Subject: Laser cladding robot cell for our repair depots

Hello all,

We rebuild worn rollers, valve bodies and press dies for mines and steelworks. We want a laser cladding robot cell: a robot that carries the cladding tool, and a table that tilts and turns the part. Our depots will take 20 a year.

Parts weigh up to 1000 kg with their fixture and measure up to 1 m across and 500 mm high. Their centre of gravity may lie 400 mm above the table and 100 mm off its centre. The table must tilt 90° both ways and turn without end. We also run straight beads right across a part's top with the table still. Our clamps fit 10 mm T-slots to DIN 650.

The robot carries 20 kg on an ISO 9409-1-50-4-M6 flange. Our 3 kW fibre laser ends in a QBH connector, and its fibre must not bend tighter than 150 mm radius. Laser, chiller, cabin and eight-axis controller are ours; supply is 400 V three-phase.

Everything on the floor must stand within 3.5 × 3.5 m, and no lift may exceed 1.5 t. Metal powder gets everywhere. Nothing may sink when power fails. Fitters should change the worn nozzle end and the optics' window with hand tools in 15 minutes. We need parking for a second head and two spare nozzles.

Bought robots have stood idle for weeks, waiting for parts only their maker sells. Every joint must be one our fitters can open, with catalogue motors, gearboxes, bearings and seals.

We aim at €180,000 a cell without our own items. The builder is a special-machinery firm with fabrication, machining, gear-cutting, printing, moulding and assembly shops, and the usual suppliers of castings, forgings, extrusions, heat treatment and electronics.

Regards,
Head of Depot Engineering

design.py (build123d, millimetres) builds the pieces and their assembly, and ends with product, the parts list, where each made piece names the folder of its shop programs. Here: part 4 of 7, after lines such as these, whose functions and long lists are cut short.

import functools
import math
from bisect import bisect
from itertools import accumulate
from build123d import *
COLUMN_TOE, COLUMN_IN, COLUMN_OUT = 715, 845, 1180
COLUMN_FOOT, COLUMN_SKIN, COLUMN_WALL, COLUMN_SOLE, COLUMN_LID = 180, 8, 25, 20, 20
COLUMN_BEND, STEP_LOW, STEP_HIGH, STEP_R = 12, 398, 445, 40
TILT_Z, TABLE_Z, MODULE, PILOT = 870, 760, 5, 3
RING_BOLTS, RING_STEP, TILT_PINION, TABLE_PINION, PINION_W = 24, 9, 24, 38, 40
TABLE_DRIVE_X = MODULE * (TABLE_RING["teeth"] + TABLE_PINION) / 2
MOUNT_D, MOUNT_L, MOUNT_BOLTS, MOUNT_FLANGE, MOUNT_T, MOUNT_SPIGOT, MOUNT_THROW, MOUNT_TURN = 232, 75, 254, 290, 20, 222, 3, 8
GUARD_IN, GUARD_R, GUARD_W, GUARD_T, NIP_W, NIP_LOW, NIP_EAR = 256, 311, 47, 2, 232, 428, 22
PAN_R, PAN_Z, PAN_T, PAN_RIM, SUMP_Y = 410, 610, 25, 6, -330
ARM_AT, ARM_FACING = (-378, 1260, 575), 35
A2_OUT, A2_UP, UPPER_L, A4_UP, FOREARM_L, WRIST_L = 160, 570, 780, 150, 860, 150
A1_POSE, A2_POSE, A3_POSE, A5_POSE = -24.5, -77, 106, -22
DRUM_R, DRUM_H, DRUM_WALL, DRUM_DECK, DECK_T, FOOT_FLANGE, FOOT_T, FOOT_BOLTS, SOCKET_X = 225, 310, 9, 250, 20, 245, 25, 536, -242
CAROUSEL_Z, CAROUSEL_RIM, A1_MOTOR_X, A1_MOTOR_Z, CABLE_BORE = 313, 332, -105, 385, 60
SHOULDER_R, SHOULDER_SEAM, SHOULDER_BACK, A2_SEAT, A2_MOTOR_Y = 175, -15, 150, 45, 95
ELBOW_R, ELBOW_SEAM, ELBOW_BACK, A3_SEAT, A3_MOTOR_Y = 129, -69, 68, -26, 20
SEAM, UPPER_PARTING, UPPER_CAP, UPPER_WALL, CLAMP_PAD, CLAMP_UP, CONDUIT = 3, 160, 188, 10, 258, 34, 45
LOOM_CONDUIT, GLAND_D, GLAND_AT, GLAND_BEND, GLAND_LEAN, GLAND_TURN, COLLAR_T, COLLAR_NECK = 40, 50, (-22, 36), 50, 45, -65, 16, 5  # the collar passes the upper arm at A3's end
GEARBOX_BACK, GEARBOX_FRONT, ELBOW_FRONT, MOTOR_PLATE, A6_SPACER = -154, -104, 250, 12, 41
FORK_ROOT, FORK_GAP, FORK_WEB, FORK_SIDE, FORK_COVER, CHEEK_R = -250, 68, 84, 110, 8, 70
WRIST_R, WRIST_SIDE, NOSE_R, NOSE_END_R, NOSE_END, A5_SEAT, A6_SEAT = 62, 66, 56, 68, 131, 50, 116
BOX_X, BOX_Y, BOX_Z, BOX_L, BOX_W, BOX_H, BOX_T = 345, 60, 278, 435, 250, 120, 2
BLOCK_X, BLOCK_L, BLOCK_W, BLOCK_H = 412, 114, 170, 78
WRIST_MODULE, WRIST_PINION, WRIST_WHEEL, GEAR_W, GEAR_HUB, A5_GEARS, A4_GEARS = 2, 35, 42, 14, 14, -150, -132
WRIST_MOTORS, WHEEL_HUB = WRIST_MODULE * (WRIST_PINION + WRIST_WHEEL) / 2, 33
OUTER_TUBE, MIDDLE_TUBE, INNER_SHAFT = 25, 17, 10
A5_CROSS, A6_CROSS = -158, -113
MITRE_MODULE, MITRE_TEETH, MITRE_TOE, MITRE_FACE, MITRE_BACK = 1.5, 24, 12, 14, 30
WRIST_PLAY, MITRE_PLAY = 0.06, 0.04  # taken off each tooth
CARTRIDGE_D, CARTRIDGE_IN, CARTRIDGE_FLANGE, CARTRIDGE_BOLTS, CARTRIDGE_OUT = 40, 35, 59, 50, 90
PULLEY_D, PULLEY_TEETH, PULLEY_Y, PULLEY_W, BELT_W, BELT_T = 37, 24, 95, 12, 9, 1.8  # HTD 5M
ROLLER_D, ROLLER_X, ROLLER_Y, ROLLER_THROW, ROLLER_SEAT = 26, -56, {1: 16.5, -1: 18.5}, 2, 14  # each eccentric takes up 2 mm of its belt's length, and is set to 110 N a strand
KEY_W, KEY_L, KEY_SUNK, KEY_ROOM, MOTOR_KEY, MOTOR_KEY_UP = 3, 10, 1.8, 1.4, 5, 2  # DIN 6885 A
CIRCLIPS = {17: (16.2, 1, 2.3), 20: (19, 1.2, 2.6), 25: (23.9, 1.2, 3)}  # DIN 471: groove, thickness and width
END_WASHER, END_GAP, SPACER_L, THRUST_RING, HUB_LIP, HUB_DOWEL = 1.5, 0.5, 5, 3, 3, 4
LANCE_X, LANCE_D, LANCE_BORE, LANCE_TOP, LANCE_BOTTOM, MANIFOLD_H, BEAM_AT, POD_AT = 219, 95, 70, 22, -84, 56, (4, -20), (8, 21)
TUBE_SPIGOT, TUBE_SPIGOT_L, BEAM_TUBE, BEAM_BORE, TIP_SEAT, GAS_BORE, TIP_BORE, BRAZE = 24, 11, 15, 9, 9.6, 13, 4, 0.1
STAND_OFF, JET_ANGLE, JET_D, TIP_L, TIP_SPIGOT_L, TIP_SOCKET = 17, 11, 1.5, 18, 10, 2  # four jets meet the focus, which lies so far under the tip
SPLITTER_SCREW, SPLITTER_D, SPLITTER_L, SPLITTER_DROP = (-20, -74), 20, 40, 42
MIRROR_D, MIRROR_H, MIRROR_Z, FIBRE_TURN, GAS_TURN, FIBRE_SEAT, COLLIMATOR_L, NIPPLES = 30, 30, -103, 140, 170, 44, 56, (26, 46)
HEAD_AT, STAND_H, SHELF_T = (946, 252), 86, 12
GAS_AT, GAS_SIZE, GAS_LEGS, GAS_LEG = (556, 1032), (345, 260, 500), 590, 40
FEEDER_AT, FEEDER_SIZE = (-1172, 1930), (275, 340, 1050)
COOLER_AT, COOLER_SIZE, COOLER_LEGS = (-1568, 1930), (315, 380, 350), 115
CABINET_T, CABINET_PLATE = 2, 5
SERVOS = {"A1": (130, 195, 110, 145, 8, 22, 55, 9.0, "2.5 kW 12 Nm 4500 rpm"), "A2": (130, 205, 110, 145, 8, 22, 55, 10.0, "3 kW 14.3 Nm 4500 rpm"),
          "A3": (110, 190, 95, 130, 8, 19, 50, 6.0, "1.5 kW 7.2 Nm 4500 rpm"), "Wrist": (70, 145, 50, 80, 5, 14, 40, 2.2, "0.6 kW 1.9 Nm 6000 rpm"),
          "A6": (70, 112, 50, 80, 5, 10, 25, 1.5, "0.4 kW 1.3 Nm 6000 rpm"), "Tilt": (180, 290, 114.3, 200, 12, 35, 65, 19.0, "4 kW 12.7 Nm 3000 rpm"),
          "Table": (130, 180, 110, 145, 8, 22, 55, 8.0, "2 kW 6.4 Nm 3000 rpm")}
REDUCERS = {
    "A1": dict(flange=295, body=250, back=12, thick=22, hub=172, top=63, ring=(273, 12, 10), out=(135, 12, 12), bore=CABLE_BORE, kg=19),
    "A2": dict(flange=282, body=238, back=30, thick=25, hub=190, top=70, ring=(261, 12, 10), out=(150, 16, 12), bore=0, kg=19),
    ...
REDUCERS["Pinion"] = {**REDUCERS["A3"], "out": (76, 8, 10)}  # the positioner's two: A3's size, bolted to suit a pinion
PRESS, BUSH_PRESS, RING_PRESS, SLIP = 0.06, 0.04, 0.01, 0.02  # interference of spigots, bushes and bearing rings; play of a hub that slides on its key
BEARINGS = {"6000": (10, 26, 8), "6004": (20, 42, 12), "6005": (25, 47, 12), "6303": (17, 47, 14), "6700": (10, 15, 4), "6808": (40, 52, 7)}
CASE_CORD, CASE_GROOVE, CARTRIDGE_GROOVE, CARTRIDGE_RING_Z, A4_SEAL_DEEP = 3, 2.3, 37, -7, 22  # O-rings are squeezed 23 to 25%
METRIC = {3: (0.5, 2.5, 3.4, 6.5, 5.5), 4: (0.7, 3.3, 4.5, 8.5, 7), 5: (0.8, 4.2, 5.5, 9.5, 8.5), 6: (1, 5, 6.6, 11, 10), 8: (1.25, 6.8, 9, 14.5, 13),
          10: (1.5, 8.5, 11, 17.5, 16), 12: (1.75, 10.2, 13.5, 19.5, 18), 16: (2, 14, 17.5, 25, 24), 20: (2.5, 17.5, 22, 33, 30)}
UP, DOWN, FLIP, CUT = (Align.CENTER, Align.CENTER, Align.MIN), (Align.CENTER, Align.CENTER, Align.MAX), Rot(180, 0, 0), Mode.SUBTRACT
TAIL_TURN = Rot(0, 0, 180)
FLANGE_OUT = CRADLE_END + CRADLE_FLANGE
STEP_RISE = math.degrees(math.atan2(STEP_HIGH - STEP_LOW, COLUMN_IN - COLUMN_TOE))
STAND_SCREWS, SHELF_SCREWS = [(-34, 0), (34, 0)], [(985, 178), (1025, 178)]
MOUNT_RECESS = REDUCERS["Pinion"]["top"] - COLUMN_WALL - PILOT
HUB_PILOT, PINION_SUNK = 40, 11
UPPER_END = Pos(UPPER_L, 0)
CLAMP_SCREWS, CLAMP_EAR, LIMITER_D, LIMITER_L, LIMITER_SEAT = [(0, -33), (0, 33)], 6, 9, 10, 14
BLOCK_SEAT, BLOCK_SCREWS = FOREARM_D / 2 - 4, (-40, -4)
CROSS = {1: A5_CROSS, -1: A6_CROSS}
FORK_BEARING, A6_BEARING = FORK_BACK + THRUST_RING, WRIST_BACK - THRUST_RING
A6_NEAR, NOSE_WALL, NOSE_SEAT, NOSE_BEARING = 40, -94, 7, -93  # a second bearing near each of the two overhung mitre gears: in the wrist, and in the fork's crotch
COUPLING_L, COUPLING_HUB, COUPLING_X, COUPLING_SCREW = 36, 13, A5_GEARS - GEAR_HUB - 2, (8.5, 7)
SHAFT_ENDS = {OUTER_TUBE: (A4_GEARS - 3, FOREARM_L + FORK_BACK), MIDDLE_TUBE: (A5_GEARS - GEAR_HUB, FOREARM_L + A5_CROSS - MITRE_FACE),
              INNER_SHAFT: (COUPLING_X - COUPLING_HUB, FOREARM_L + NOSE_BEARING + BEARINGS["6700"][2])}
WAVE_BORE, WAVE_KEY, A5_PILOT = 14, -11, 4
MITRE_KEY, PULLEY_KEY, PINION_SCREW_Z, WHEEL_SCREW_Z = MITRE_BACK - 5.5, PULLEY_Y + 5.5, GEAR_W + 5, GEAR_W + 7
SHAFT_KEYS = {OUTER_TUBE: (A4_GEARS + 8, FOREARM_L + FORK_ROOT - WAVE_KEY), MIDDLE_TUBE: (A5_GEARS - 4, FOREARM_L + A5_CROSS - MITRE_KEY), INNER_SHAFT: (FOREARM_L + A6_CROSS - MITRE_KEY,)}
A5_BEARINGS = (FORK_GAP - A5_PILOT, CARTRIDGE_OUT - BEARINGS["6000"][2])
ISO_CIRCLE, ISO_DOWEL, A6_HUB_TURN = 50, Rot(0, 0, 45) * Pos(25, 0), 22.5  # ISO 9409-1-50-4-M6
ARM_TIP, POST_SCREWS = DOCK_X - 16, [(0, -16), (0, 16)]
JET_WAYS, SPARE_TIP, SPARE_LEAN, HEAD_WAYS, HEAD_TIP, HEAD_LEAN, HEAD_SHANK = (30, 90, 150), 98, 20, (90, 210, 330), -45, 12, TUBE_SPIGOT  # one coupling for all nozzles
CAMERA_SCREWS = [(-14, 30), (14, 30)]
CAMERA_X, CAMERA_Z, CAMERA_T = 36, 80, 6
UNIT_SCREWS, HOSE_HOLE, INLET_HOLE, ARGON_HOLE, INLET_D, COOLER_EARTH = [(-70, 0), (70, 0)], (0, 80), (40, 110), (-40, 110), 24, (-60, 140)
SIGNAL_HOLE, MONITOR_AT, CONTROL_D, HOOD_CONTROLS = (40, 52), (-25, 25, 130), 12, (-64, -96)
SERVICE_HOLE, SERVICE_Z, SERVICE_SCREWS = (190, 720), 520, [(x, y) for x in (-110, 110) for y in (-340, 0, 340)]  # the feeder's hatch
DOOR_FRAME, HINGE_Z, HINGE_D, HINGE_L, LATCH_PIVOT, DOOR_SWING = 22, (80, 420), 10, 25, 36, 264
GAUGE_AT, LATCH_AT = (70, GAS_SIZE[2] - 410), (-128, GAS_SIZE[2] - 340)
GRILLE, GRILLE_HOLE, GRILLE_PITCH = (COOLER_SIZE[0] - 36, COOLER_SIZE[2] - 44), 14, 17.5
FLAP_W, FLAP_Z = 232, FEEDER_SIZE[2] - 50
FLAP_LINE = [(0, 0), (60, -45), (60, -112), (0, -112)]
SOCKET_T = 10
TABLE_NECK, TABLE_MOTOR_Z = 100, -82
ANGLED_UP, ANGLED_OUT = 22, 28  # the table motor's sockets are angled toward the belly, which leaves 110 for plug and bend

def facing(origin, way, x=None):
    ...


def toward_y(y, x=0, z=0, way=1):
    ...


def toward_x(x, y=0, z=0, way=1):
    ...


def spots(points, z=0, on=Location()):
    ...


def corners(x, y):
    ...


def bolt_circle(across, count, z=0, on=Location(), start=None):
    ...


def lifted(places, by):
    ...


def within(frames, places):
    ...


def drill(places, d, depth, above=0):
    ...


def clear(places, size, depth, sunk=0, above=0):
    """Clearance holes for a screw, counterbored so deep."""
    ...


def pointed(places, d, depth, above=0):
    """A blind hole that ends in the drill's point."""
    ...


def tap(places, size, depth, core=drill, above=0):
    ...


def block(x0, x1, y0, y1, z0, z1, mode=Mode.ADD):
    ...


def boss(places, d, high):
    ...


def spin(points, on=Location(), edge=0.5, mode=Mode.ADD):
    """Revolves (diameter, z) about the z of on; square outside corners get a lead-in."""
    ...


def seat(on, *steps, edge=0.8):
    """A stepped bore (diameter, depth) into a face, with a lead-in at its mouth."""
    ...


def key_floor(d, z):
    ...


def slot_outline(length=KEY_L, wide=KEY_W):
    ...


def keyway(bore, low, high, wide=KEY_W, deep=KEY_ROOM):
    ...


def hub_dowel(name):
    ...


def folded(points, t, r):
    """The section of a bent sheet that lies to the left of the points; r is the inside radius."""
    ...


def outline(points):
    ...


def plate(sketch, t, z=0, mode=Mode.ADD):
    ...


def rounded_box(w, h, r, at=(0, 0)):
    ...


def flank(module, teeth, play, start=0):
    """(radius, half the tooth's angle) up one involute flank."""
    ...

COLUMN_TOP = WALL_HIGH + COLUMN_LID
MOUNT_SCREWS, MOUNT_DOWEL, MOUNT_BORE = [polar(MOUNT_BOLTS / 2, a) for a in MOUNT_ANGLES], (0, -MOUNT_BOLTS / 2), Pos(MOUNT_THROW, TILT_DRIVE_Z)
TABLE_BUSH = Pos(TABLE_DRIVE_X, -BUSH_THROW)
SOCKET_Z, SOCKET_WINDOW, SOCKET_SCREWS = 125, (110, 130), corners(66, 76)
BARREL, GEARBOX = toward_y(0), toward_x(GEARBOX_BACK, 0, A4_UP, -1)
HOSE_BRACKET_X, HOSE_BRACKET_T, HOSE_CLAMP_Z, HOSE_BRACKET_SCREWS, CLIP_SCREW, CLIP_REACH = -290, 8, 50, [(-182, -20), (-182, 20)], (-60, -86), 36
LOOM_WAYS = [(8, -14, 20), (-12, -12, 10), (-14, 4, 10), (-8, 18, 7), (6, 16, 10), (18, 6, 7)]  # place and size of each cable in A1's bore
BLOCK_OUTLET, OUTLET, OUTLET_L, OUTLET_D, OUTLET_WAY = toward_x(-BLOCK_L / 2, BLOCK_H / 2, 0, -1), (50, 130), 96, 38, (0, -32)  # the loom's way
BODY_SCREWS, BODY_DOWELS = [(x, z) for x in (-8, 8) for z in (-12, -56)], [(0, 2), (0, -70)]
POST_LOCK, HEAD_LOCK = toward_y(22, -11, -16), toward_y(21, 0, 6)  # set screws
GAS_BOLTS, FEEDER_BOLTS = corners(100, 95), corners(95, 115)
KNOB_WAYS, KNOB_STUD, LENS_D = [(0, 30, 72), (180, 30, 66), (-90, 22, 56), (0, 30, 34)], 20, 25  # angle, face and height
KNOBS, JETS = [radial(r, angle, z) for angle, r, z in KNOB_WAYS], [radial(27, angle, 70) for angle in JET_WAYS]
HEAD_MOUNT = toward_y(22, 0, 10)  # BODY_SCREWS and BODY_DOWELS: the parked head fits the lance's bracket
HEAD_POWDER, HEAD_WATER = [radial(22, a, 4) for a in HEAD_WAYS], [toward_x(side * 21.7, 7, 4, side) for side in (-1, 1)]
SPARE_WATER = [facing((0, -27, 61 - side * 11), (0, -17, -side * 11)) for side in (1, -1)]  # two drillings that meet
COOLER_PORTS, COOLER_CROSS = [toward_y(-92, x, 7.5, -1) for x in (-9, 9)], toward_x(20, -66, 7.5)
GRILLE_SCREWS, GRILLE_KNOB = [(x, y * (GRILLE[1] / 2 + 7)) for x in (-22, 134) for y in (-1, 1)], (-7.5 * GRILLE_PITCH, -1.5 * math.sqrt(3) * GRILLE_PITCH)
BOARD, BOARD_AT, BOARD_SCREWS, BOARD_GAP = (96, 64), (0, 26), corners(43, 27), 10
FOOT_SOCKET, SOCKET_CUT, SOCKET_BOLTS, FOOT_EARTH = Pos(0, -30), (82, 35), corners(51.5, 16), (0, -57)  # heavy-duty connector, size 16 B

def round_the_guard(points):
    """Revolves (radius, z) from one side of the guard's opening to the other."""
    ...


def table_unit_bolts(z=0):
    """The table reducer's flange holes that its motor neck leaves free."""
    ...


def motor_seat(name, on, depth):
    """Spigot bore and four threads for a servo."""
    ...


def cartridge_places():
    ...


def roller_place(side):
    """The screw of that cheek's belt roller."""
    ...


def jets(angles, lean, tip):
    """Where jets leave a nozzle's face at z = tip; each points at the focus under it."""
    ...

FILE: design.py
def make_dock_post():
    """Hangs under the arm's tip."""
    with BuildPart() as p:
        plate(rounded_box(34, 44, 4), 32, -32)
        tap(spots(POST_SCREWS), 5, 10)
        drill([toward_x(17, 0, -16)], HEAD_SHANK, 34)
        drill([POST_LOCK], 5, 12)
    return p.part


def spare_nozzle_blank():
    with BuildPart() as p:
        spin([(7.5, -11), (HEAD_SHANK - 0.05, -11), (HEAD_SHANK - 0.05, 0), (34, 0), (34, 30), (54, 40), (54, 76), (40, 92), (16, SPARE_TIP), (7.5, SPARE_TIP)])
    return p.part


def spare_jets():
    return [FLIP * at for at in jets([-a for a in JET_WAYS], SPARE_LEAN, -SPARE_TIP)]


def make_spare_nozzle():
    """Lies along z; its shank fits the head's tube, and the dock. Three jets blow the powder at the focus from one side."""
    with BuildPart() as p:
        add(spare_nozzle_blank())
        drill(JETS, 8, 10)
        drill(JETS, METRIC[8][1], 13)
        drill(spare_jets(), 2.5, 28, above=1)
        pointed(SPARE_WATER, 6, 21, above=3)
    return p.part


def make_head_shelf():
    x, y = HEAD_AT
    with BuildPart() as p:
        plate(outline([(x + 16, y - 95), (x + 100, y - 95), (x + 100, y + 32), (x - 50, y + 32), (x - 50, y - 36), (x + 16, y - 36)]), SHELF_T)
        clear(spots(SHELF_SCREWS, SHELF_T), 8, SHELF_T)
        drill(spots(STAND_SCREWS, SHELF_T, Pos(x, y)), 8, SHELF_T)
    return p.part


def make_head_stand():
    with BuildPart() as p:
        plate(rounded_box(90, 56, 5), STAND_H)
        drill([Pos(0, 0, STAND_H)], 32, 50)
        clear(spots(STAND_SCREWS, STAND_H), 8, STAND_H, STAND_H - 50)
        tap(spots(CAMERA_SCREWS, 0, toward_x(45)), 5, 10)
        drill([toward_y(-28, 0, STAND_H - 8, -1)], 6, 14)
    return p.part


def head_nozzle_blank():
    with BuildPart() as p:
        spin([(0, HEAD_TIP), (12, HEAD_TIP), (31.9, -16), (31.9, 0), (44, 0), (44, 8), (HEAD_SHANK - 0.05, 8), (HEAD_SHANK - 0.05, 19), (7.5, 19), (7.5, HEAD_TIP + 12), (0, HEAD_TIP + 12)])
    return p.part


def head_feeds():
    """Each jet's line, where it leaves the collar's top; the head's tube shuts it there, on liquid gasket."""
    return [at * Pos(0, 0, (HEAD_TIP - 8) / math.cos(math.radians(HEAD_LEAN))) * FLIP for at in jets(HEAD_WAYS, HEAD_LEAN, HEAD_TIP)]


def make_head_nozzle():
    """Three jets meet at the focus; water crosses the collar."""
    with BuildPart() as p:
        add(head_nozzle_blank())
        drill([Pos(0, 0, HEAD_TIP) * FLIP], TIP_BORE, 12)
        pointed(head_feeds(), 3.5, 38, above=1)
        drill(jets(HEAD_WAYS, HEAD_LEAN, HEAD_TIP), JET_D, 17, above=1)
        drill(HEAD_POWDER + HEAD_WATER, 5, 6)
        drill(HEAD_POWDER, METRIC[5][1], 8)
        drill(HEAD_WATER, METRIC[5][1], 22)
    return p.part


def make_head_tube():
    with BuildPart() as p:
        spin([(24, 0), (42, 0), (42, 62), (35, 66), (35, 125), (24 + PRESS, 125), (24 + PRESS, 140), (16.5, 140), (16.5, 12), (24, 12)])
        drill([HEAD_LOCK], 5, 10)
    return p.part


def head_mount(points):
    return [HEAD_MOUNT * Pos(x, y) for x, y in points]


def make_head_collimator():
    """Its knobs clamp the lens cell."""
    with BuildPart() as p:
        plate(rounded_box(60, 44, 5), 88)
        drill([FLIP], 24, 16)
        drill([Pos(0, 0, 88)], LENS_D, 72)
        for at, (_, face, _) in zip(KNOBS, KNOB_WAYS):
            drill([at], 6, face - LENS_D / 2 + 1)
        tap([toward_x(-30, 0, 26, -1)], 5, 13, pointed)
        tap(head_mount(BODY_SCREWS), 6, 7, pointed)
        pointed(head_mount(BODY_DOWELS), 5, 7)
    return p.part


def make_head_cooler():
    with BuildPart() as p:
        plate(outline([(-14, 12), (-14, -52), (-20, -52), (-20, -92), (20, -92), (20, -52), (14, -52), (14, 12)]), 15)
        fillet(p.edges().filter_by(Axis.Z).filter_by(lambda e: abs(e.center().X) < 15 and e.center().Y < 0), 5.5)
        clear([Pos(0, 0, 15)], 5, 15)
        drill(COOLER_PORTS + [COOLER_CROSS], 5, 7)
        pointed(COOLER_PORTS + [COOLER_CROSS], METRIC[5][1], 29)
    return p.part


def make_camera_bracket():
    with BuildPart() as p:
        extrude(Plane.XZ * folded([(62, CAMERA_Z), (0, CAMERA_Z), (0, 14)], CAMERA_T, 6), 24, both=True)
        clear(spots(CAMERA_SCREWS, CAMERA_T, toward_x(0)), 5, CAMERA_T)
        clear([Pos(CAMERA_X, 0, CAMERA_Z)], 8, CAMERA_T)
    return p.part



def lid_screws(size):
    return corners(size[0] / 2 - 20, size[1] / 2 - 20)


def cabinet_half(size):
    w, d, h = size
    plate(folded([(CABINET_T - w / 2, -d / 2), (w / 2, -d / 2), (w / 2, d / 2)], CABINET_T, 2), h - CABINET_T)


def cabinet_front(size, x, z):
    return toward_y(-size[1] / 2, x, z, -1)


def cabinet_back(size):
    with BuildPart() as p:
        cabinet_half(size)
        drill([cabinet_front(size, *HOSE_HOLE)], 32, CABINET_T)
        drill([cabinet_front(size, *hole) for hole in (INLET_HOLE, SIGNAL_HOLE)], INLET_D, CABINET_T)
    return p.part


def cabinet_plate(size, top, tapped=(), bolts=()):
    w, d, _ = size
    with BuildPart() as p:
        plate(rounded_box(w - 2 * CABINET_T, d - 2 * CABINET_T, 2), CABINET_PLATE)
        if top:
            plate(rounded_box(w - 64, d - 64, 12), CABINET_PLATE, mode=CUT)
        drill(spots(lid_screws(size) if top else [*UNIT_SCREWS, *tapped], CABINET_PLATE), 5, CABINET_PLATE)
        if bolts:
            clear(spots(bolts, CABINET_PLATE), 10, CABINET_PLATE)
    return p.part


def cabinet_lid(size):
    with BuildPart() as p:
        plate(rounded_box(*size[:2], 4), CABINET_T)
        clear(spots(lid_screws(size), CABINET_T), 5, CABINET_T)
    return p.part


def make_gas_front():
    w, _, h = GAS_SIZE
    with BuildPart() as p:
        cabinet_half(GAS_SIZE)
        extrude(cabinet_front(GAS_SIZE, 0, h / 2) * rounded_box(w - 2 * DOOR_FRAME, h - 2 * DOOR_FRAME, 8), -CABINET_T, mode=CUT)
    return p.part


def make_gas_door():
    """y up from the cabinet's floor."""
    w, _, h = GAS_SIZE
    with BuildPart() as p:
        plate(rounded_box(w, h, 2, (0, h / 2)), CABINET_T)
        drill([Pos(*GAUGE_AT, CABINET_T)], 80, CABINET_T)
        plate(rounded_box(20, 96, 3, LATCH_AT), CABINET_T, mode=CUT)
    return p.part


def make_gas_leg():
    with BuildPart() as p:
        with BuildSketch():
            RectangleRounded(GAS_LEG, GAS_LEG, 4)
            RectangleRounded(GAS_LEG - 4, GAS_LEG - 4, 2, mode=CUT)
        extrude(amount=GAS_LEGS - CABINET_PLATE)
    return p.part


def make_gas_sole():
    with BuildPart() as p:
        plate(rounded_box(*GAS_SIZE[:2], 4), CABINET_PLATE)
        clear(spots(GAS_BOLTS, CABINET_PLATE), 10, CABINET_PLATE)
    return p.part


def make_feeder_front():
    with BuildPart() as p:
        cabinet_half(FEEDER_SIZE)
        extrude(cabinet_front(FEEDER_SIZE, 0, FLAP_Z - 70) * rounded_box(FLAP_W - 30, 100, 6), -CABINET_T, mode=CUT)
        extrude(cabinet_front(FEEDER_SIZE, 0, FLAP_Z + 9) * rounded_box(FLAP_W - 6, 10, 2), -CABINET_T, mode=CUT)
    return p.part


def make_cooler_front():
    with BuildPart() as p:
        cabinet_half(COOLER_SIZE)
        extrude(cabinet_front(COOLER_SIZE, 0, COOLER_SIZE[2] / 2) * rounded_box(*GRILLE, 4), -CABINET_T, mode=CUT)
        clear(spots(GRILLE_SCREWS, 0, cabinet_front(COOLER_SIZE, 0, COOLER_SIZE[2] / 2)), 6, CABINET_T)
    return p.part


def make_gas_back():
    with BuildPart() as p:
        add(cabinet_back(GAS_SIZE))
        drill([cabinet_front(GAS_SIZE, *ARGON_HOLE)], INLET_D, CABINET_T)
    return p.part


def make_gas_floor():
    return cabinet_plate(GAS_SIZE, False)


def make_gas_frame():
    return cabinet_plate(GAS_SIZE, True)


def make_gas_lid():
    return cabinet_lid(GAS_SIZE)


def make_feeder_back():
    hatch = cabinet_front(FEEDER_SIZE, 0, SERVICE_Z)
    with BuildPart() as p:
        add(cabinet_back(FEEDER_SIZE))
        extrude(hatch * rounded_box(*SERVICE_HOLE, 12), -CABINET_T, mode=CUT)
        drill(spots(SERVICE_SCREWS, 0, hatch), 6.4, CABINET_T)
    return p.part


def make_feeder_hatch():  # for filling the hopper
    with BuildPart() as p:
        plate(rounded_box(SERVICE_HOLE[0] + 54, SERVICE_HOLE[1] + 24, 8), CABINET_T)
        clear(spots(SERVICE_SCREWS, CABINET_T), 5, CABINET_T)
    return p.part


def make_feeder_floor():
    return cabinet_plate(FEEDER_SIZE, False, bolts=FEEDER_BOLTS)


def make_feeder_frame():
    return cabinet_plate(FEEDER_SIZE, True)


def make_feeder_lid():
    w, d, _ = FEEDER_SIZE
    with BuildPart() as p:
        extrude(Plane.YZ * folded([(-d / 2 - 2, -28), (-d / 2 - 2, 0), (d / 2, 0)], CABINET_T, 2), w / 2, both=True)
        clear(spots(lid_screws(FEEDER_SIZE), CABINET_T), 5, CABINET_T)
    return p.part


def make_cooler_back():
    with BuildPart() as p:
        add(cabinet_back(COOLER_SIZE))
        with BuildSketch(Plane(cabinet_front(COOLER_SIZE, 0, 235))):  # the air's way out
            with GridLocations(135, 13, 2, 14):
                SlotOverall(125, 8)
        extrude(amount=-CABINET_T, mode=CUT)
    return p.part


def make_cooler_floor():
    return cabinet_plate(COOLER_SIZE, False, [COOLER_EARTH])


def make_cooler_frame():
    return cabinet_plate(COOLER_SIZE, True)


def make_cooler_lid():
    return cabinet_lid(COOLER_SIZE)


def make_cooler_grille():
    w, h = GRILLE
    rise = GRILLE_PITCH * math.sqrt(3) / 2
    holes = [(GRILLE_PITCH * (i + j % 2 / 2), rise * j) for j in range(-9, 10) for i in range(-8, 8)]
    with BuildPart() as p:
        with BuildSketch():
            RectangleRounded(w + 16, h + 26, 4)
            with Locations([q for q in holes if abs(q[0]) < w / 2 - 6 and math.dist(q, GRILLE_KNOB) > 1]):
                Circle(GRILLE_HOLE / 2, mode=CUT)
        extrude(amount=1.5)
        clear(spots([*GRILLE_SCREWS, GRILLE_KNOB], 1.5), 6, 1.5)
    return p.part


def make_cooler_shroud():
    with BuildPart() as p:
        with BuildSketch():
            RectangleRounded(GRILLE[0] + 16, GRILLE[1] + 26, 4)
            RegularPolygon(GRILLE[0] / 2 + 2, 6, mode=CUT)
        extrude(amount=1.5)
        clear(spots([*GRILLE_SCREWS, GRILLE_KNOB], 1.5), 6, 1.5)
    return p.part


def make_cooler_leg():
    with BuildPart() as p:
        Cylinder(10, COOLER_LEGS, align=UP)
        Cylinder(8, COOLER_LEGS, align=UP, mode=CUT)
    return p.part


def make_feeder_hood():
    """x out from the cabinet's front, y up."""
    with BuildPart() as p:
        plate(folded([(0, -112), (60, -112), (60, -45), (1.3, -1)], CABINET_T, 2), FLAP_W, -FLAP_W / 2)
        drill([toward_x(60, y, FLAP_W / 2 - 20) for y in HOOD_CONTROLS], CONTROL_D, CABINET_T)
    return p.part


def make_feeder_hood_side():
    with BuildPart() as p:
        plate(outline(FLAP_LINE), CABINET_T)
    return p.part


def make_feeder_bar():
    with BuildPart() as p:
        Box(FLAP_W - 20, 30, 30, align=UP)
    return p.part


def make_feeder_ledge():
    with BuildPart() as p:
        block(0, 30, 0, 3, -FEEDER_SIZE[0] / 2 + 8, FEEDER_SIZE[0] / 2 - 8)
        block(0, 3, 0, 30, -FEEDER_SIZE[0] / 2 + 8, FEEDER_SIZE[0] / 2 - 8)
    return p.part


# Socket plate and encoder board in the foot

def make_socket_plate():
    with BuildPart() as p:
        plate(rounded_box(152, 172, 8), SOCKET_T)
        clear(spots(SOCKET_SCREWS, SOCKET_T), 6, SOCKET_T)
        plate(FOOT_SOCKET * rounded_box(*SOCKET_CUT, 3), SOCKET_T, mode=CUT)
        drill(spots(SOCKET_BOLTS, SOCKET_T, FOOT_SOCKET), 4, SOCKET_T)
        drill(spots([FOOT_EARTH], SOCKET_T), 6, SOCKET_T)
        drill(spots(BOARD_SCREWS, SOCKET_T, Pos(*BOARD_AT)), 3, SOCKET_T)
    return p.part


def make_encoder_board():
    with BuildPart() as p:
        with BuildSketch():
            Rectangle(*BOARD)
            with Locations(BOARD_SCREWS):
                Circle(1.6, mode=CUT)
        extrude(amount=1.6)
    return p.part


# Bought parts, modelled to their outside sizes

@functools.cache
def screw(size, length, kind="ISO4762"):
    head = METRIC[size][4]
    with BuildPart() as p:
        if kind == "ISO4026":
            spin([(0, -length), (size - 1.2, -length), (size, 0.6 - length), (size, 0), (0, 0)], edge=0)
        elif kind == "ISO7380":
            head = {4: 7.6, 5: 9.5, 6: 10.5, 8: 14}[size]
            spin([(0, -length), (size - 1.2, -length), (size, 0.6 - length), (size, 0), (head, 0), (head, 0.08 * size), (0.9 * head, 0.22 * size), (0.42 * head, 0.55 * size), (0, 0.55 * size)], edge=0)
        else:
            spin([(0, -length), (size - 1.2, -length), (size, 0.6 - length), (size, 0), (head, 0), (head, 0.9 * size), (0.9 * head, size), (0, size)], edge=0)
        with BuildSketch(Plane.XY.offset({"ISO4026": 0, "ISO7380": 0.55 * size}.get(kind, size))):
            RegularPolygon((0.4 if kind == "ISO4762" else 0.27) * size, 6, major_radius=False)
        extrude(amount=-(0.55 if kind == "ISO4762" else 0.35) * size, mode=CUT)
    return p.part


def turned(*points, edge=0):
    with BuildPart() as p:
        spin(points, edge=edge)
    return p.part


def sleeve(bore, d, high, z=0, edge=0):
    return turned((bore, z), (d, z), (d, z + high), (bore, z + high), edge=edge)


def bush(shaft, d, length):
    return sleeve(shaft + 0.07, d, length)


def dowel(d, length):
    return turned((0, 0), (d, 0), (d, length), (0, length), edge=d / 10)


def key():
    with BuildPart() as p:
        plate(slot_outline(), KEY_W)
    return p.part


def circlip(d):
    """Widest at its back, half as wide at its gap."""
    groove, thick, wide = CIRCLIPS[d]
    with BuildPart() as p:
        with BuildSketch():
            with Locations((wide / 4, 0)):
                Circle(groove / 2 + 0.75 * wide)
            Circle(groove / 2, mode=CUT)
        extrude(amount=thick)
        block(-d, 0, -1, 1, 0, thick, CUT)
    return p.part


def coupling():
    """Two slit hubs with their clamp screws, and the bellows between them."""
    (side, near), far = COUPLING_SCREW, COUPLING_L - COUPLING_HUB
    folds = [(d, COUPLING_HUB + 2 * k + z) for k in range(5) for d, z in ((19, 0), (24, 1))]
    with BuildPart() as p:
        spin([(INNER_SHAFT, 0), (26, 0), (26, COUPLING_HUB), *folds, (19, far), (26, far), (26, COUPLING_L), (INNER_SHAFT, COUPLING_L), (INNER_SHAFT, far), (18, far), (18, COUPLING_HUB), (INNER_SHAFT, COUPLING_HUB)], edge=0)
        for z, low in ((near, 0), (COUPLING_L - near, far + 2)):
            block(-0.5, 0.5, 0, 14, low, low + COUPLING_HUB - 2, CUT)
            drill([toward_x(4, side, z)], 6, 0, above=10)
            add(toward_x(4, side, z) * screw(3, 10))
    return p.part


def guard_seal():
    """Glued to the guard's edge; its lip wipes the cradle's flange."""
    r, lip = GUARD_R, COLUMN_IN - FLANGE_OUT + 0.3
    return round_the_guard([(r, GUARD_W - 14), (r + 1.5, GUARD_W - 14), (r + 1.5, GUARD_W + 1), (r - 3, GUARD_W + 1), (r - 9, lip), (r - 10, lip - 0.8), (r - 3, GUARD_W), (r, GUARD_W)])


def lip_seal(shaft, bore, wide):
    """Its back lies on z = 0, and its lip faces the grease."""
    return turned((shaft + 1, 0), (bore + 0.1, 0), (bore + 0.1, wide), (bore - 2, wide), (bore - 2, 1.2), (shaft + 3, 1.2), (shaft + 3, 0.85 * wide), (shaft + 1, 0.85 * wide), (shaft - 0.4, 0.7 * wide), (shaft + 1, 0.4 * wide))


def loom_insert():
    with BuildPart() as p:
        Cylinder(CABLE_BORE / 2 + 1.5, 16, align=DOWN)
        for x, y, d in LOOM_WAYS:
            drill([Pos(x, y)], d, 16)
    return p.part


def p_clip():
    """About its screw; the conduit runs along y."""
    with BuildPart() as p:
        add(toward_y(-10, CLIP_REACH, 26) * sleeve(40, 44, 20))
        block(-8, 12, -10, 10, 0, 3)
        extrude(Plane.XZ * outline([(10, 0), (12, 0), (CLIP_REACH - 14, 10), (CLIP_REACH - 16, 12), (10, 3)]), 10, both=True)
        clear([Pos(0, 0, 3)], 6, 3)
    return p.part


def limiter(length):
    return turned((6.4, 0), (LIMITER_D, 0), (LIMITER_D, length), (13, length), (13, length + 1), (6.4, length + 1))


def inlet(nose=22):
    return turned((0, -18), (INLET_D, -18), (INLET_D, 0), (30, 0), (30, 3), (nose, 3), (nose, 14), (0, 14))


def lit_button():
    return turned((0, -18), (CONTROL_D, -18), (CONTROL_D, 0), (CONTROL_D + 2, 0), (CONTROL_D + 2, 1), (CONTROL_D - 2, 2), (0, 2))


def gauge_dial():
    with BuildPart() as p:
        spin([(0, -30), (66, -30), (66, 2), (8, 2), (8, 4), (0, 4)], edge=0)
        plate(Rot(0, 0, 45) * outline([(-9, -1.5), (26, -0.4), (26, 0.4), (-9, 1.5)]), 1.5, 2)
    return p.part


def grommet(hole, wall):
    """Its groove takes the wall, which lies under z = 0."""
    return turned((hole - 8, -wall - 2), (hole + 4, -wall - 2), (hole + 4, -wall), (hole, -wall), (hole, 0), (hole + 6, 0), (hole + 6, 3), (hole - 8, 3))


def hexagon(flats, high, bore=0, stud=None):
    with BuildPart() as p:
        with BuildSketch():
            RegularPolygon(flats / 2, 6, major_radius=False)
        extrude(amount=high)
        if stud:
            Cylinder(stud[0] / 2, stud[1], align=DOWN)
        if bore:
            drill([Pos(0, 0, high)], bore, high - 2 * bool(stud))
    return p.part


@functools.cache
def bearing(name, part):
    bore, outside, wide = BEARINGS[name]
    split, track = (bore + share * (outside - bore) for share in (0.318, 0.18))
    with BuildPart() as p:
        if part == "inner":
            add(sleeve(bore, split, wide, edge=0.3))
            add(sleeve(track, outside, 0.3 * wide + 0.04, 0.35 * wide - 0.02), mode=CUT)
        else:
            add([sleeve(split + 0.6, outside, wide, edge=0.3), sleeve(track + 0.1, split + 0.8, 0.3 * wide, 0.35 * wide)])
    return p.part


def motor_flange(name):
    return SERVOS[name][0] / 10


@functools.cache
def servo(name, part):
    """The flange face is z = 0, and the shaft points to -z."""
    square, length, spigot, circle, size, shaft, reach = SERVOS[name][:7]
    thick, brake, encoder, gap = motor_flange(name), round(0.6 * length), round(0.82 * length), round(0.5 * square)
    with BuildPart() as p:
        if part == "rotor":
            spin([(0, -reach), (shaft, -reach), (shaft, -3), (shaft + 5, -3), (shaft + 5, thick + 5), (gap - 1, thick + 5), (gap - 1, brake - 12), (shaft, brake - 12), (shaft, encoder + 8), (0, encoder + 8)])
            if square > 100:
                block(0, shaft / 2 + 2.5, -3, 3, 2 - reach, -12)
            elif name == "Wrist":
                block(0, shaft / 2 + MOTOR_KEY_UP, -MOTOR_KEY / 2, MOTOR_KEY / 2, 2 - reach, -12)
        else:
            low, high = {"stator": (thick, brake), "brake": (brake, encoder), "encoder": (encoder, length)}[part]
            with BuildSketch(Plane.XY.offset(low)):
                Rectangle(square, square)
                Rectangle(*[circle - METRIC[size][4] - 3] * 2, rotation=45, mode=Mode.INTERSECT)
            extrude(amount=high - low)
            if part == "stator":
                plate(rounded_box(square, square, square / 16), thick)
                spin([(0, -4), (spigot, -4), (spigot, 0), (0, 0)])
                clear(bolt_circle(circle, 4, thick), size, thick)
                spin([(0, -4), (shaft + 5.06, -4), (shaft + 5.06, thick + 4.8), (gap, thick + 4.8), (gap, brake - 11.8), (shaft + 0.06, brake - 11.8), (shaft + 0.06, brake), (0, brake)], edge=0, mode=CUT)
            else:
                drill([Pos(0, 0, low) * FLIP], shaft + 0.4, high - low if part == "brake" else 9)
            if part == "encoder":
                chamfer(p.edges().group_by(Axis.Z)[-1], square / 25)
            if part != "brake":  # keyed sockets for power and for the encoder
                socket = toward_x(square / 2, 0, high - square / 7 - 4)
                boss([socket], min(26, square / 4), ANGLED_UP + 14 if name == "Table" else 14)
                if name == "Table":
                    boss([socket * toward_x(0, 0, ANGLED_UP)], 23, ANGLED_OUT)
    return p.part


def input_d(motor):
    return SERVOS[motor][5] + 14


@functools.cache
def reducer(name, part, motor=None, behind=0, offset=0):
    """Case, main bearing, seal, hub and input. A cycloidal one takes the motor's shaft, whose face lies behind; a strain wave one has a hollow wave generator."""
    u = REDUCERS[name]
    hub, top, back = u["hub"], u["top"], u["back"]
    nose, wall = (top - 10, 14) if motor else (top - 4, 5)
    race_low, race_high, seal_low = (nose - 22, nose - 8, nose - 7) if motor else (0, 8, nose - 4)
    angled = motor == "Table"
    neck = toward_x(-TABLE_NECK, 0, TABLE_MOTOR_Z, -1)
    with BuildPart() as p:
        if part == "case":
            spin([(hub + 0.4, -back), (u["body"], -back), (u["body"], 0), (u["flange"], 0), (u["flange"], u["thick"]), (u["body"], u["thick"]), (u["body"], nose), (hub + 1.4 * wall, nose), (hub + 1.4 * wall, seal_low),
                  (hub + 0.4, seal_low), (hub + 0.4, race_high), (hub + 1.6 * wall, race_high), (hub + 1.6 * wall, race_low), (hub + 0.4, race_low)], edge=0.4)
            if not motor:
                spin([(u["bore"] + 1, -back), (hub + 2, -back), (hub + 2, 2 - back), (u["bore"] + 1, 2 - back)], edge=0)
            if angled:
                spin([(hub - 20, -back), (hub - 20, -back - 3), (0, -back - 3), (0, TABLE_MOTOR_Z - 66), (u["body"] - 1, TABLE_MOTOR_Z - 66), (u["body"] - 1, -back)], edge=0)
                extrude(neck * rounded_box(130, 112, 6), -TABLE_NECK + 20)
                extrude(neck * rounded_box(130, 130, 6), -16)
                motor_seat(motor, neck, 6)
                drill([neck], input_d(motor) + 1, TABLE_NECK + 20)
                drill([Pos(0, 0, -back)], 30.5, -TABLE_MOTOR_Z - back)
            elif motor:
                spin([(u["body"] + 2, 0), (u["body"] + 10, 0), (u["body"] + 10, CASE_GROOVE), (u["body"] + 2, CASE_GROOVE)], edge=0, mode=CUT)
            if offset:
                drill([Pos(offset, 0, -back) * FLIP], input_d(motor) + 1, back + 22)
            clear(table_unit_bolts(u["thick"]) if angled else bolt_circle(*u["ring"][:2], u["thick"]), u["ring"][2], u["thick"])
        elif part == "bearing":
            middle = (race_low + race_high) / 2
            spin([(hub + 0.06, race_low), (hub + 1.6 * wall, race_low), (hub + 1.6 * wall, race_high), (hub + 0.06, race_high), (hub + 0.06, middle + 3), (hub + 5.06, middle), (hub + 0.06, middle - 3)], edge=0)
        elif part == "seal":
            spin([(hub + 2, seal_low), (hub + 1.4 * wall, seal_low), (hub + 1.4 * wall, nose), (hub + 2, nose), (hub + 2, nose - 1), (hub - 0.2 * wall, nose - 2), (hub + 2, nose - 3)], edge=0)
        elif part == "hub":
            middle, bore, low = (race_low + race_high) / 2, u["bore"] + 0.06 * (not motor), (1 if motor else 2.5) - back
            spin([(bore, low), (hub, low), (hub, middle - 3), (hub + 5, middle), (hub, middle + 3), (hub, top), (bore, top)], edge=0.4)
            if name in ("A3", "Pinion"):
                spin([(0, top), (HUB_PILOT - 0.02, top), (HUB_PILOT - 0.02, top + 6), (0, top + 6)])
            if angled:
                boss([Pos(0, 0, TABLE_MOTOR_Z + input_d(motor) / 2 + 0.2)], 30, low - TABLE_MOTOR_Z - input_d(motor) / 2 - 0.2)
            elif motor and not offset:
                drill([Pos(0, 0, 1 - back) * FLIP], input_d(motor) + 1, back + 21)
            elif not motor:
                drill([Pos(0, 0, -6)], bore + 8, 10)
                drill([hub_dowel(name) * Pos(0, 0, top)], HUB_DOWEL, 6)
            if name == "A5":
                seat(Pos(0, 0, top), (CARTRIDGE_D, A5_PILOT + 0.5), edge=0.4)
            drill(bolt_circle(*u["out"][:2], top), u["out"][2], 2 * u["out"][2] + 2)
        elif motor:
            on, shaft, reach = neck if angled else Pos(offset, 0, -behind) * FLIP, *SERVOS[motor][5:7]
            spin([(shaft, -8), (input_d(motor), -8), (input_d(motor), -(TABLE_NECK if angled else behind + 20)), (0, -(TABLE_NECK if angled else behind + 20)), (0, -reach - 1), (shaft, -reach - 1)], on)
            extrude(on * Pos(0, 0, -8) * rounded_box(shaft / 2 + 2.8, 6, 0.2, (shaft / 4 + 1.4, 0)), 7 - reach, mode=CUT)
        else:
            bore = OUTER_TUBE + RING_PRESS + SLIP if name == "A4" else WAVE_BORE
            spin([(bore, -back + 1), (u["bore"], -back + 1), (u["bore"], -15.9), (u["bore"] + 7.5, -15.9), (u["bore"] + 7.5, -6.1), (u["bore"], -6.1), (u["bore"], top - 5), (bore, top - 5)], edge=0.4)
            keyway(bore, -back, top)
    return p.part


def mitre_hub(bore):
    return bore + 12


@functools.cache
def mitre_gear(bore):
    """The cones meet at the origin; a tooth lies on +x."""
    pitch, cone, inner = MITRE_MODULE * MITRE_TEETH / 2, math.sqrt(0.5), 0.7
    back = pitch / cone
    heel = lambda up: (2 * (pitch + up * cone), pitch - up * cone)
    toe = lambda up: tuple(inner * v for v in heel(up))
    root, side = flank(MITRE_MODULE, MITRE_TEETH / cone, MITRE_PLAY)
    side = [(root, side[0][1]), side[1], side[2], side[3], side[4], (side[4][0] + 0.6, side[4][1] - 0.012)]
    half = math.pi * cone / MITRE_TEETH
    on_cone = lambda r, a: Vector(r * cone * math.cos(a / cone), r * cone * math.sin(a / cone), 2 * pitch - r * cone)
    flat = lambda v: v * (back / (v.X * cone + v.Z * cone))
    gap = [flat(on_cone(r, a - half)) for r, a in side] + [flat(on_cone(r, half - a)) for r, a in side[::-1]]
    cutter = Solid.make_loft([Wire.make_polygon([v * f for v in gap]) for f in (inner - 0.06, 1.08)], True)
    with BuildPart() as p:
        spin([(bore, MITRE_FACE), (toe(-2.4)[0], MITRE_FACE), toe(MITRE_MODULE), heel(MITRE_MODULE), heel(-3), (mitre_hub(bore), heel(-3)[1]), (mitre_hub(bore), MITRE_BACK), (bore, MITRE_BACK)], edge=0)
        with PolarLocations(0, MITRE_TEETH, 180 / MITRE_TEETH):
            add(cutter, mode=CUT)
        keyway(bore, MITRE_FACE, MITRE_BACK)
        drill([toward_x(mitre_hub(bore) / 2, 0, MITRE_KEY)], 4, 7)
    return p.part


def pulley():
    """One flange: the two pulleys of a belt have theirs on opposite sides."""
    with BuildPart() as p:
        with BuildSketch():
            Circle(PULLEY_D / 2)
            Circle(5, mode=CUT)
            with PolarLocations(PULLEY_D / 2 - 0.6, PULLEY_TEETH):
                Circle(1.55, mode=CUT)
        extrude(amount=PULLEY_W / 2, both=True)
        add(sleeve(10, PULLEY_D + 5, 1, -PULLEY_W / 2))
        keyway(10, -PULLEY_W / 2, PULLEY_W / 2)
    return p.part

def wrapped(wheels):
    """A closed line that runs anticlockwise round wheels (x, y, r); one with a negative radius presses on it from outside."""
    spans = []
    for (ax, ay, a), (bx, by, b) in zip(wheels, wheels[1:] + wheels[:1]):
        heading = math.atan2(by - ay, bx - ax) + math.asin((a - b) / math.hypot(bx - ax, by - ay))
        out = Vector(math.sin(heading), -math.cos(heading))
        spans.append(Edge.make_line(Vector(ax, ay) + out * a, Vector(bx, by) + out * b))
    return Wire([e for a, b in zip(spans, spans[1:] + spans[:1]) for e in (a, Edge.make_tangent_arc(a @ 1, a % 1, b @ 0))])


def belt(side):
    line = lambda up: wrapped([(0, 0, PULLEY_D / 2 + up), (ROLLER_X, ROLLER_Y[side], up - BELT_T - ROLLER_D / 2), (CROSS[side], 0, PULLEY_D / 2 + up)])
    with BuildPart() as p:
        plate(Face(line(BELT_T)), BELT_W)
        plate(Face(line(0)), BELT_W, mode=CUT)
    return p.part


def belt_roller(part):
    """Stands on the fork's web, about its screw; a spanner turns the eccentric by the hexagon on top."""
    low, centre = PULLEY_Y + 0.5 - FORK_WEB, Pos(ROLLER_THROW, 0)
    high = low + PULLEY_W - 1
    with BuildPart() as p:
        if part == "roller":
            add(centre * sleeve(17.06, ROLLER_D, high - low - 0.1, low + 0.05, 0.3))
        else:
            spin([(0, 0), (20, 0), (20, low), (17, low), (17, high), (0, high)], centre, 0)
            add(centre * Pos(0, 0, high) * hexagon(19, 3))
            clear([Pos(0, 0, high + 3)], 5, high + 3, high + 3 - ROLLER_SEAT)
    return p.part


def studded(size, stud, *steps, bore=0):
    """A round part on a threaded stud: steps of (diameter, top)."""
    points, z = [(bore, -stud), (size, -stud), (size, 0)], 0
    for d, top in steps:
        points, z = points + [(d, z), (d, top)], top
    return turned(*points, (bore, z), edge=0.5)


def collimator():
    """Screws into the manifold; its nose clocks the mirror cell, and the fibre's connector locks into its far end."""
    with BuildPart() as p:
        spin([(0, 12 - FIBRE_SEAT), (15.9, 12 - FIBRE_SEAT), (15.9, -12), (20, -12), (20, 0), (32, 0), (32, COLLIMATOR_L), (16, COLLIMATOR_L), (16, COLLIMATOR_L - 13), (0, COLLIMATOR_L - 13)])
        boss([toward_y(-14, 0, z, -1) for z in NIPPLES], 6, 12)
    return p.part


def mirror_cell():
    with BuildPart() as p:
        spin([(0, -MIRROR_H), (MIRROR_D - SLIP, -MIRROR_H), (MIRROR_D - SLIP, 0), (0, 0)])
        drill([Rot(0, 0, FIBRE_TURN) * toward_x(MIRROR_D / 2, 0, MIRROR_Z - LANCE_BOTTOM)], 16, 3.1)
    return p.part


def splitter():
    """About its screw, on the back of the bracket: z backward, y down. The powder comes in along its axis, and a cone shares it among four outlets."""
    top = toward_y(SPLITTER_DROP, 0, SPLITTER_D / 2 + 1)
    with BuildPart() as p:
        plate(rounded_box(12, SPLITTER_DROP + 24, 3, (0, SPLITTER_DROP / 2 + 6)), 3)
        spin([(0, -10), (6, -10), (6, 0), (SPLITTER_D, 0), (SPLITTER_D, SPLITTER_L), (0, SPLITTER_L)], top)
        boss(bolt_circle(12, 4, SPLITTER_L, top), 4, 8)
        clear([Pos(0, 0, 3)], 5, 3)
    return p.part


def gland_mouth():
    return Pos(GLAND_BEND, 0, 14) * Rot(0, GLAND_LEAN, 0) * Pos(-GLAND_BEND, 0)


def conduit_gland():
    with BuildPart() as p:
        spin([(0, -12), (GLAND_D, -12), (GLAND_D, 0), (GLAND_D + 8, 0), (GLAND_D + 8, 14), (0, 14)])
        for d, mode in ((GLAND_D, Mode.ADD), (LOOM_CONDUIT, CUT)):
            revolve(Pos(0, 0, 14) * Face(Wire.make_circle(d / 2)), Axis((GLAND_BEND, 0, 14), (0, 1, 0)), GLAND_LEAN, mode=mode)
        spin([(LOOM_CONDUIT, 0), (GLAND_D + 3, 0), (GLAND_D + 3, 28), (LOOM_CONDUIT, 28)], gland_mouth())
        drill([Pos(0, 0, 14)], LOOM_CONDUIT, 26)
    return p.part


def outlet_insert():
    with BuildPart() as p:
        plate(rounded_box(OUTLET[0] + 0.6, OUTLET[1] + 0.6, 12.3), 10, -10)
        plate(rounded_box(OUTLET[0] + 6, OUTLET[1] + 6, 15), 3)
        drill(spots([OUTLET_WAY], 3), OUTLET_D, 13)
    return p.part


def lugged(w, d, h, holes, size, tower=None):
    """A box on a foot plate with two screw holes."""
    span = abs(holes[1][0] - holes[0][0])
    with BuildPart() as p:
        plate(rounded_box(span + 20, d, 4), 5)
        plate(rounded_box(w, d, 6), h)
        if tower:
            spin(tower)
        clear(spots([(-span / 2, 0), (span / 2, 0)], 5), size, 5)
    return p.part


def radiator():
    with BuildPart() as p:
        add(lugged(110, 120, 130, UNIT_SCREWS, 5))
        block(-122, 122, -150, -58, 12, COOLER_SIZE[2] - 30)
        drill([Pos(*MONITOR_AT)], 12, 14)
    return p.part


def latch(part):
    """A quarter-turn latch in the door's face; its pivot is the origin, and its tongue points to -x."""
    behind = -2 * CABINET_T - 0.05
    with BuildPart() as p:
        if part == "housing":
            plate(rounded_box(26, 108, 5, (0, -LATCH_PIVOT)), 7)
            plate(rounded_box(20, 96, 3, (0, -LATCH_PIVOT)), 14, -14)
            boss([Pos(0, -74)], 15, 10)
            drill([Pos(0, 0, 7)], 12.1, 21)
        elif part == "handle":
            plate(rounded_box(14, 70, 4, (0, -27)), 4, 7.05)
            boss([Pos(0, 0, -14.1)], 12, 22)
            block(-4, 4, -4, 4, -16.8, -14)
            drill([Pos(0, 0, -16.8) * FLIP], 5, 12)
        else:
            block(-29, 8, -8, 8, -17.1, -14.1)
            block(-29, -26, -8, 8, -17.1, behind)
            block(-37, -26, -8, 8, behind - 3, behind)
            block(-4.03, 4.03, -4.03, 4.03, -16.8, -14, CUT)
            clear([Pos(0, 0, -14)], 5, 4)
    return p.part


def hinge_half(part):
    """A weld-on hinge about z; each half has a tail to -x, the leaf's for the door's edge and the pin's for the cabinet's side."""
    with BuildPart() as p:
        if part == "pin":
            Cylinder(HINGE_D / 2, HINGE_L, align=DOWN)
            Cylinder(3, 15, align=UP)
            block(-HINGE_D / 2 - 1, 0, 0, 4, -HINGE_L, 0)
            block(-HINGE_D / 2 - 1, -HINGE_D / 2 + 2, 0, 12, -HINGE_L, 0)
        else:
            Cylinder(HINGE_D / 2, HINGE_L, align=UP)
            block(-HINGE_D / 2 - 1, 0, -CABINET_T, 0, 0, HINGE_L)
            drill([FLIP], 6.1, 16)
    return p.part


def foot_socket():
    with BuildPart() as p:
        plate(rounded_box(113, 43, 4), 4)
        plate(rounded_box(93, 43, 4), 29)
        plate(rounded_box(SOCKET_CUT[0] - 4, SOCKET_CUT[1] - 2, 3), 12, -12)
        clear(spots(SOCKET_BOLTS, 4), 4, 4)
    return p.part



FOOT = Pos(*ARM_AT) * Rot(0, 0, ARM_FACING - 90)
CAROUSEL = FOOT * Rot(0, 0, A1_POSE)
LINK = CAROUSEL * Pos(A2_OUT, 0, A2_UP) * Rot(0, 90 + A2_POSE, 0)
UPPER = LINK * facing((0, 0, 0), (0, -1, 0), (0, 0, 1))
ELBOW = LINK * Pos(0, 0, UPPER_L) * Rot(0, A3_POSE - 90, 0)
FOREARM = ELBOW * toward_x(ELBOW_FRONT, 0, A4_UP)
FORK = ELBOW * Pos(FOREARM_L, 0, A4_UP)
WRIST = FORK * Rot(0, A5_POSE, 0)
FLANGE = WRIST * toward_x(WRIST_L)
LANCE = WRIST * Pos(LANCE_X, 0, 0)
BOX = ELBOW * Pos(BOX_X, BOX_Y, BOX_Z)
BOX_FRONT = BOX * toward_x(-BOX_T, 0, (BOX_H + 5 - BOX_T) / 2)
BLOCK = ELBOW * toward_y(0, BLOCK_X, A4_UP + BLOCK_SEAT, -1)
HOLDER = BLOCK * Pos(0, 0, -BLOCK_W / 2) * FLIP
GLAND = UPPER * UPPER_END * Pos(*GLAND_AT, UPPER_CAP + 4) * Rot(0, 0, GLAND_TURN)
SOCKETS = FOOT * toward_x(SOCKET_X, 0, SOCKET_Z, -1)
PLATE = ELBOW * GEARBOX
WORLD = Location()
SIDES = [WORLD, TAIL_TURN]  # right, left
UPRIGHT = lambda x, z=0: toward_x(x, 0, z)
TILT_RINGS = within(SIDES, [toward_x(COLUMN_IN + PILOT, 0, TILT_Z, -1)])
TABLE_RING_AT = Pos(0, 0, PAN_Z + PAN_T - PILOT)
MOUNT = TAIL_TURN * UPRIGHT(COLUMN_IN + COLUMN_WALL) * MOUNT_BORE * Rot(0, 180, 0)
MOUNT_BOLT_SEATS = [MOUNT * at * FLIP for at in spots(MOUNT_SCREWS, -MOUNT_T)]
WALL_FRONTS = within(SIDES, [UPRIGHT(COLUMN_IN) * Rot(0, 180, 0)])
GUARDS, BUSH = within(WALL_FRONTS, [Pos(0, TILT_Z)]), TABLE_BUSH * Pos(0, 0, PAN_Z + PAN_T)
COVER, STEP = TAIL_TURN * UPRIGHT(COLUMN_OUT), Pos(COLUMN_TOE, 0, STEP_LOW) * Rot(0, -STEP_RISE, 0)
STAND = Pos(*HEAD_AT, COLUMN_TOP + SHELF_T)
COLLIMATOR = STAND * Pos(0, 0, STAND_H + 8 + 125)
GAS, FEEDER, COOLER = Pos(*GAS_AT, GAS_LEGS), Pos(*FEEDER_AT), Pos(*COOLER_AT, COOLER_LEGS)
CABINETS = [(COOLER, COOLER_SIZE, 120), (FEEDER, FEEDER_SIZE, 150), (GAS, GAS_SIZE, 90)]  # with the depth of the unit inside
DOOR = GAS * cabinet_front(GAS_SIZE, 0, 0)
LATCH = DOOR * Pos(LATCH_AT[0], LATCH_AT[1] + LATCH_PIVOT, CABINET_T)
HINGES = [GAS * Pos(GAS_SIZE[0] / 2 + HINGE_D / 2 + 1, -GAS_SIZE[1] / 2, z) for z in HINGE_Z]
ARGON, SERVICE = GAS * TAIL_TURN * cabinet_front(GAS_SIZE, *ARGON_HOLE), FEEDER * TAIL_TURN * cabinet_front(FEEDER_SIZE, 0, SERVICE_Z)
BACK_HOLES, INLETS, SIGNALS = ([at * TAIL_TURN * cabinet_front(size, *hole) for at, size, _ in CABINETS] for hole in (HOSE_HOLE, INLET_HOLE, SIGNAL_HOLE))

# Where each reducer's mounting face lies, and each motor's flange
UNITS = {"A1": CAROUSEL * Pos(0, 0, CAROUSEL_Z) * FLIP, "A2": CAROUSEL * toward_y(A2_SEAT, A2_OUT, A2_UP, -1), "A3": ELBOW * toward_y(A3_SEAT, way=-1),
         "A4": FORK * toward_x(FORK_ROOT, way=-1), "A5": WRIST * toward_y(A5_SEAT), "A6": WRIST * toward_x(A6_SEAT),
         "Tilt": MOUNT * Pos(MOUNT_THROW, 0, -MOUNT_RECESS), "Table": Pos(TABLE_DRIVE_X, 0, PAN_Z - REDUCERS["Pinion"]["thick"])}
GEARING = {"A1": ("A1", "A1", A1_MOTOR_Z - CAROUSEL_Z, A1_MOTOR_X), "A2": ("A2", "A2", A2_MOTOR_Y - A2_SEAT), "A3": ("A3", "A3", A3_MOTOR_Y - A3_SEAT), "A4": ("A4",), "A5": ("A5",), "A6": ("A6",),
           "Tilt": ("Pinion", "Tilt", MOUNT_L - MOUNT_RECESS), "Table": ("Pinion", "Table")}
RATIOS = {"A1": 120, "A2": 140, "A3": 120, "A4": 50, "A5": 50, "A6": 50, "Tilt": 120, "Table": 80}
HUB_TURN = {"A2": Rot(0, 0, -90 - A2_POSE), "A3": Rot(0, 0, A3_POSE - 90), "A1": Rot(0, 0, A1_POSE), "A5": Rot(0, 0, -A5_POSE), "A6": Rot(0, 0, A6_HUB_TURN), "Tilt": Rot(0, 0, 180 / TILT_PINION), "Table": Rot(0, 0, 180 / TABLE_PINION)}
HUBS = {axis: at * HUB_TURN.get(axis, WORLD) for axis, at in UNITS.items()}
MOTORS = {**{axis: UNITS[axis] * Pos(g[3] if len(g) > 3 else 0, 0, -g[2]) * FLIP for axis, g in GEARING.items() if len(g) > 2},
          "Table": UNITS["Table"] * toward_x(-TABLE_NECK, 0, TABLE_MOTOR_Z, -1), "A6": PLATE * Pos(0, 0, MOTOR_PLATE + A6_SPACER),
          "A4": PLATE * Pos(0, -WRIST_MOTORS, MOTOR_PLATE), "A5": PLATE * Pos(0, WRIST_MOTORS, MOTOR_PLATE)}
ROTORS = {**MOTORS, "A4": MOTORS["A4"] * Rot(0, 0, 90), "A5": MOTORS["A5"] * Rot(0, 0, -90)}
MOTORS["A1"] *= Rot(0, 0, 90)  # its sockets face the side, with room for their plugs
MOTORS["A2"] *= Rot(0, 0, 180)  # its sockets face back
PINIONS = {axis: HUBS[axis] * Pos(0, 0, REDUCERS["Pinion"]["top"]) for axis in ("Tilt", "Table")}
A4_PINION = ELBOW * facing((A4_GEARS + GEAR_W, 0, A4_UP + WRIST_MOTORS), (-1, 0, 0), (0, 0, -1))
A5_PINION = ELBOW * facing((A5_GEARS, 0, A4_UP - WRIST_MOTORS), (1, 0, 0), (0, 0, 1))
A4_WHEEL, A5_WHEEL = ELBOW * toward_x(A4_GEARS, 0, A4_UP), ELBOW * toward_x(A5_GEARS + GEAR_W, 0, A4_UP, -1)
COUPLING = ELBOW * toward_x(COUPLING_X, 0, A4_UP, -1)
HALF_TOOTH = Rot(0, 0, 180 / MITRE_TEETH)
CARTRIDGES = within(FORK, cartridge_places())
CROSS_SHAFTS = [FORK * facing((A5_CROSS, 0, 0), (0, 1, 0), (-1, 0, 0)) * HALF_TOOTH, FORK * facing((A6_CROSS, 0, 0), (0, -1, 0), (-1, 0, 0)) * HALF_TOOTH, WRIST * facing((0, 0, 0), (0, -1, 0), (1, 0, 0)) * HALF_TOOTH * Rot(0, 0, 10 * 360 / MITRE_TEETH)]
A5_MITRE, A6_MITRE = FORK * facing((A5_CROSS, 0, 0), (-1, 0, 0), (0, 1, 0)), FORK * facing((A6_CROSS, 0, 0), (-1, 0, 0), (0, -1, 0))
A6_INPUT, A5_INPUT = WRIST * facing((0, 0, 0), (1, 0, 0), (0, -1, 0)), FORK * facing((0, 0, 0), (0, 1, 0), (-1, 0, 0))
CROSS_BODIES = ["A5 cross", "A6 cross", "A6 idler"]
PULLEY_SEATS = lifted(CROSS_SHAFTS + [A5_INPUT], PULLEY_Y + PULLEY_W / 2)
PULLEYS = PULLEY_SEATS[:2] + [at * FLIP for at in PULLEY_SEATS[2:]]
CARTRIDGE_BEARINGS = [at * Pos(0, 0, z) for at in CROSS_SHAFTS for z in (CARTRIDGE_IN, A5_BEARINGS[1])] + [A5_INPUT * Pos(0, 0, z) for z in A5_BEARINGS]
PULLEY_BODIES, MITRE_BODIES, MITRE_SEATS = CROSS_BODIES + ["A5 input"], CROSS_BODIES + ["A6 shaft", "A6 input"], CROSS_SHAFTS + [A6_MITRE, A6_INPUT]
END_BODIES = CROSS_BODIES + ["A6 input"] + PULLEY_BODIES
END_FACES = [at * Pos(0, 0, MITRE_FACE) * FLIP for at in CROSS_SHAFTS + [A6_INPUT]] + lifted(PULLEY_SEATS, PULLEY_W / 2)
WAVES = {"A5": A5_INPUT * Pos(0, 0, A5_SEAT), "A6": A6_INPUT * Pos(0, 0, A6_SEAT)}
ALONG = lambda x, way=1: ELBOW * toward_x(x, 0, A4_UP, way)  # on the forearm's axis
KEYS = {**{body + " mitre": (body, at * key_floor(10, MITRE_KEY)) for body, at in zip(MITRE_BODIES, MITRE_SEATS)},
        **{body + " pulley": (body, at * key_floor(10, PULLEY_KEY)) for body, at in zip(PULLEY_BODIES, CROSS_SHAFTS + [A5_INPUT])},
        **{axis + " input wave": (axis + " input", at * key_floor(WAVE_BORE, WAVE_KEY)) for axis, at in WAVES.items()},
        **{f"{body} {hub}": (body, ALONG(x) * key_floor(d, 0)) for body, d, hubs in (("A4 shaft", OUTER_TUBE, ("wheel", "wave")), ("A5 shaft", MIDDLE_TUBE, ("wheel", "mitre"))) for hub, x in zip(hubs, SHAFT_KEYS[d])}}
INNER_BEARINGS = [ALONG(SHAFT_ENDS[MIDDLE_TUBE][0]), ALONG(SHAFT_ENDS[MIDDLE_TUBE][1], -1), ALONG(FOREARM_L + NOSE_BEARING)]
A6_BEARINGS = [WRIST * toward_x(x) for x in (A6_BEARING - BEARINGS["6004"][2], A6_NEAR)]
ROLLERS = [FORK * roller_place(side) for side in (1, -1)]
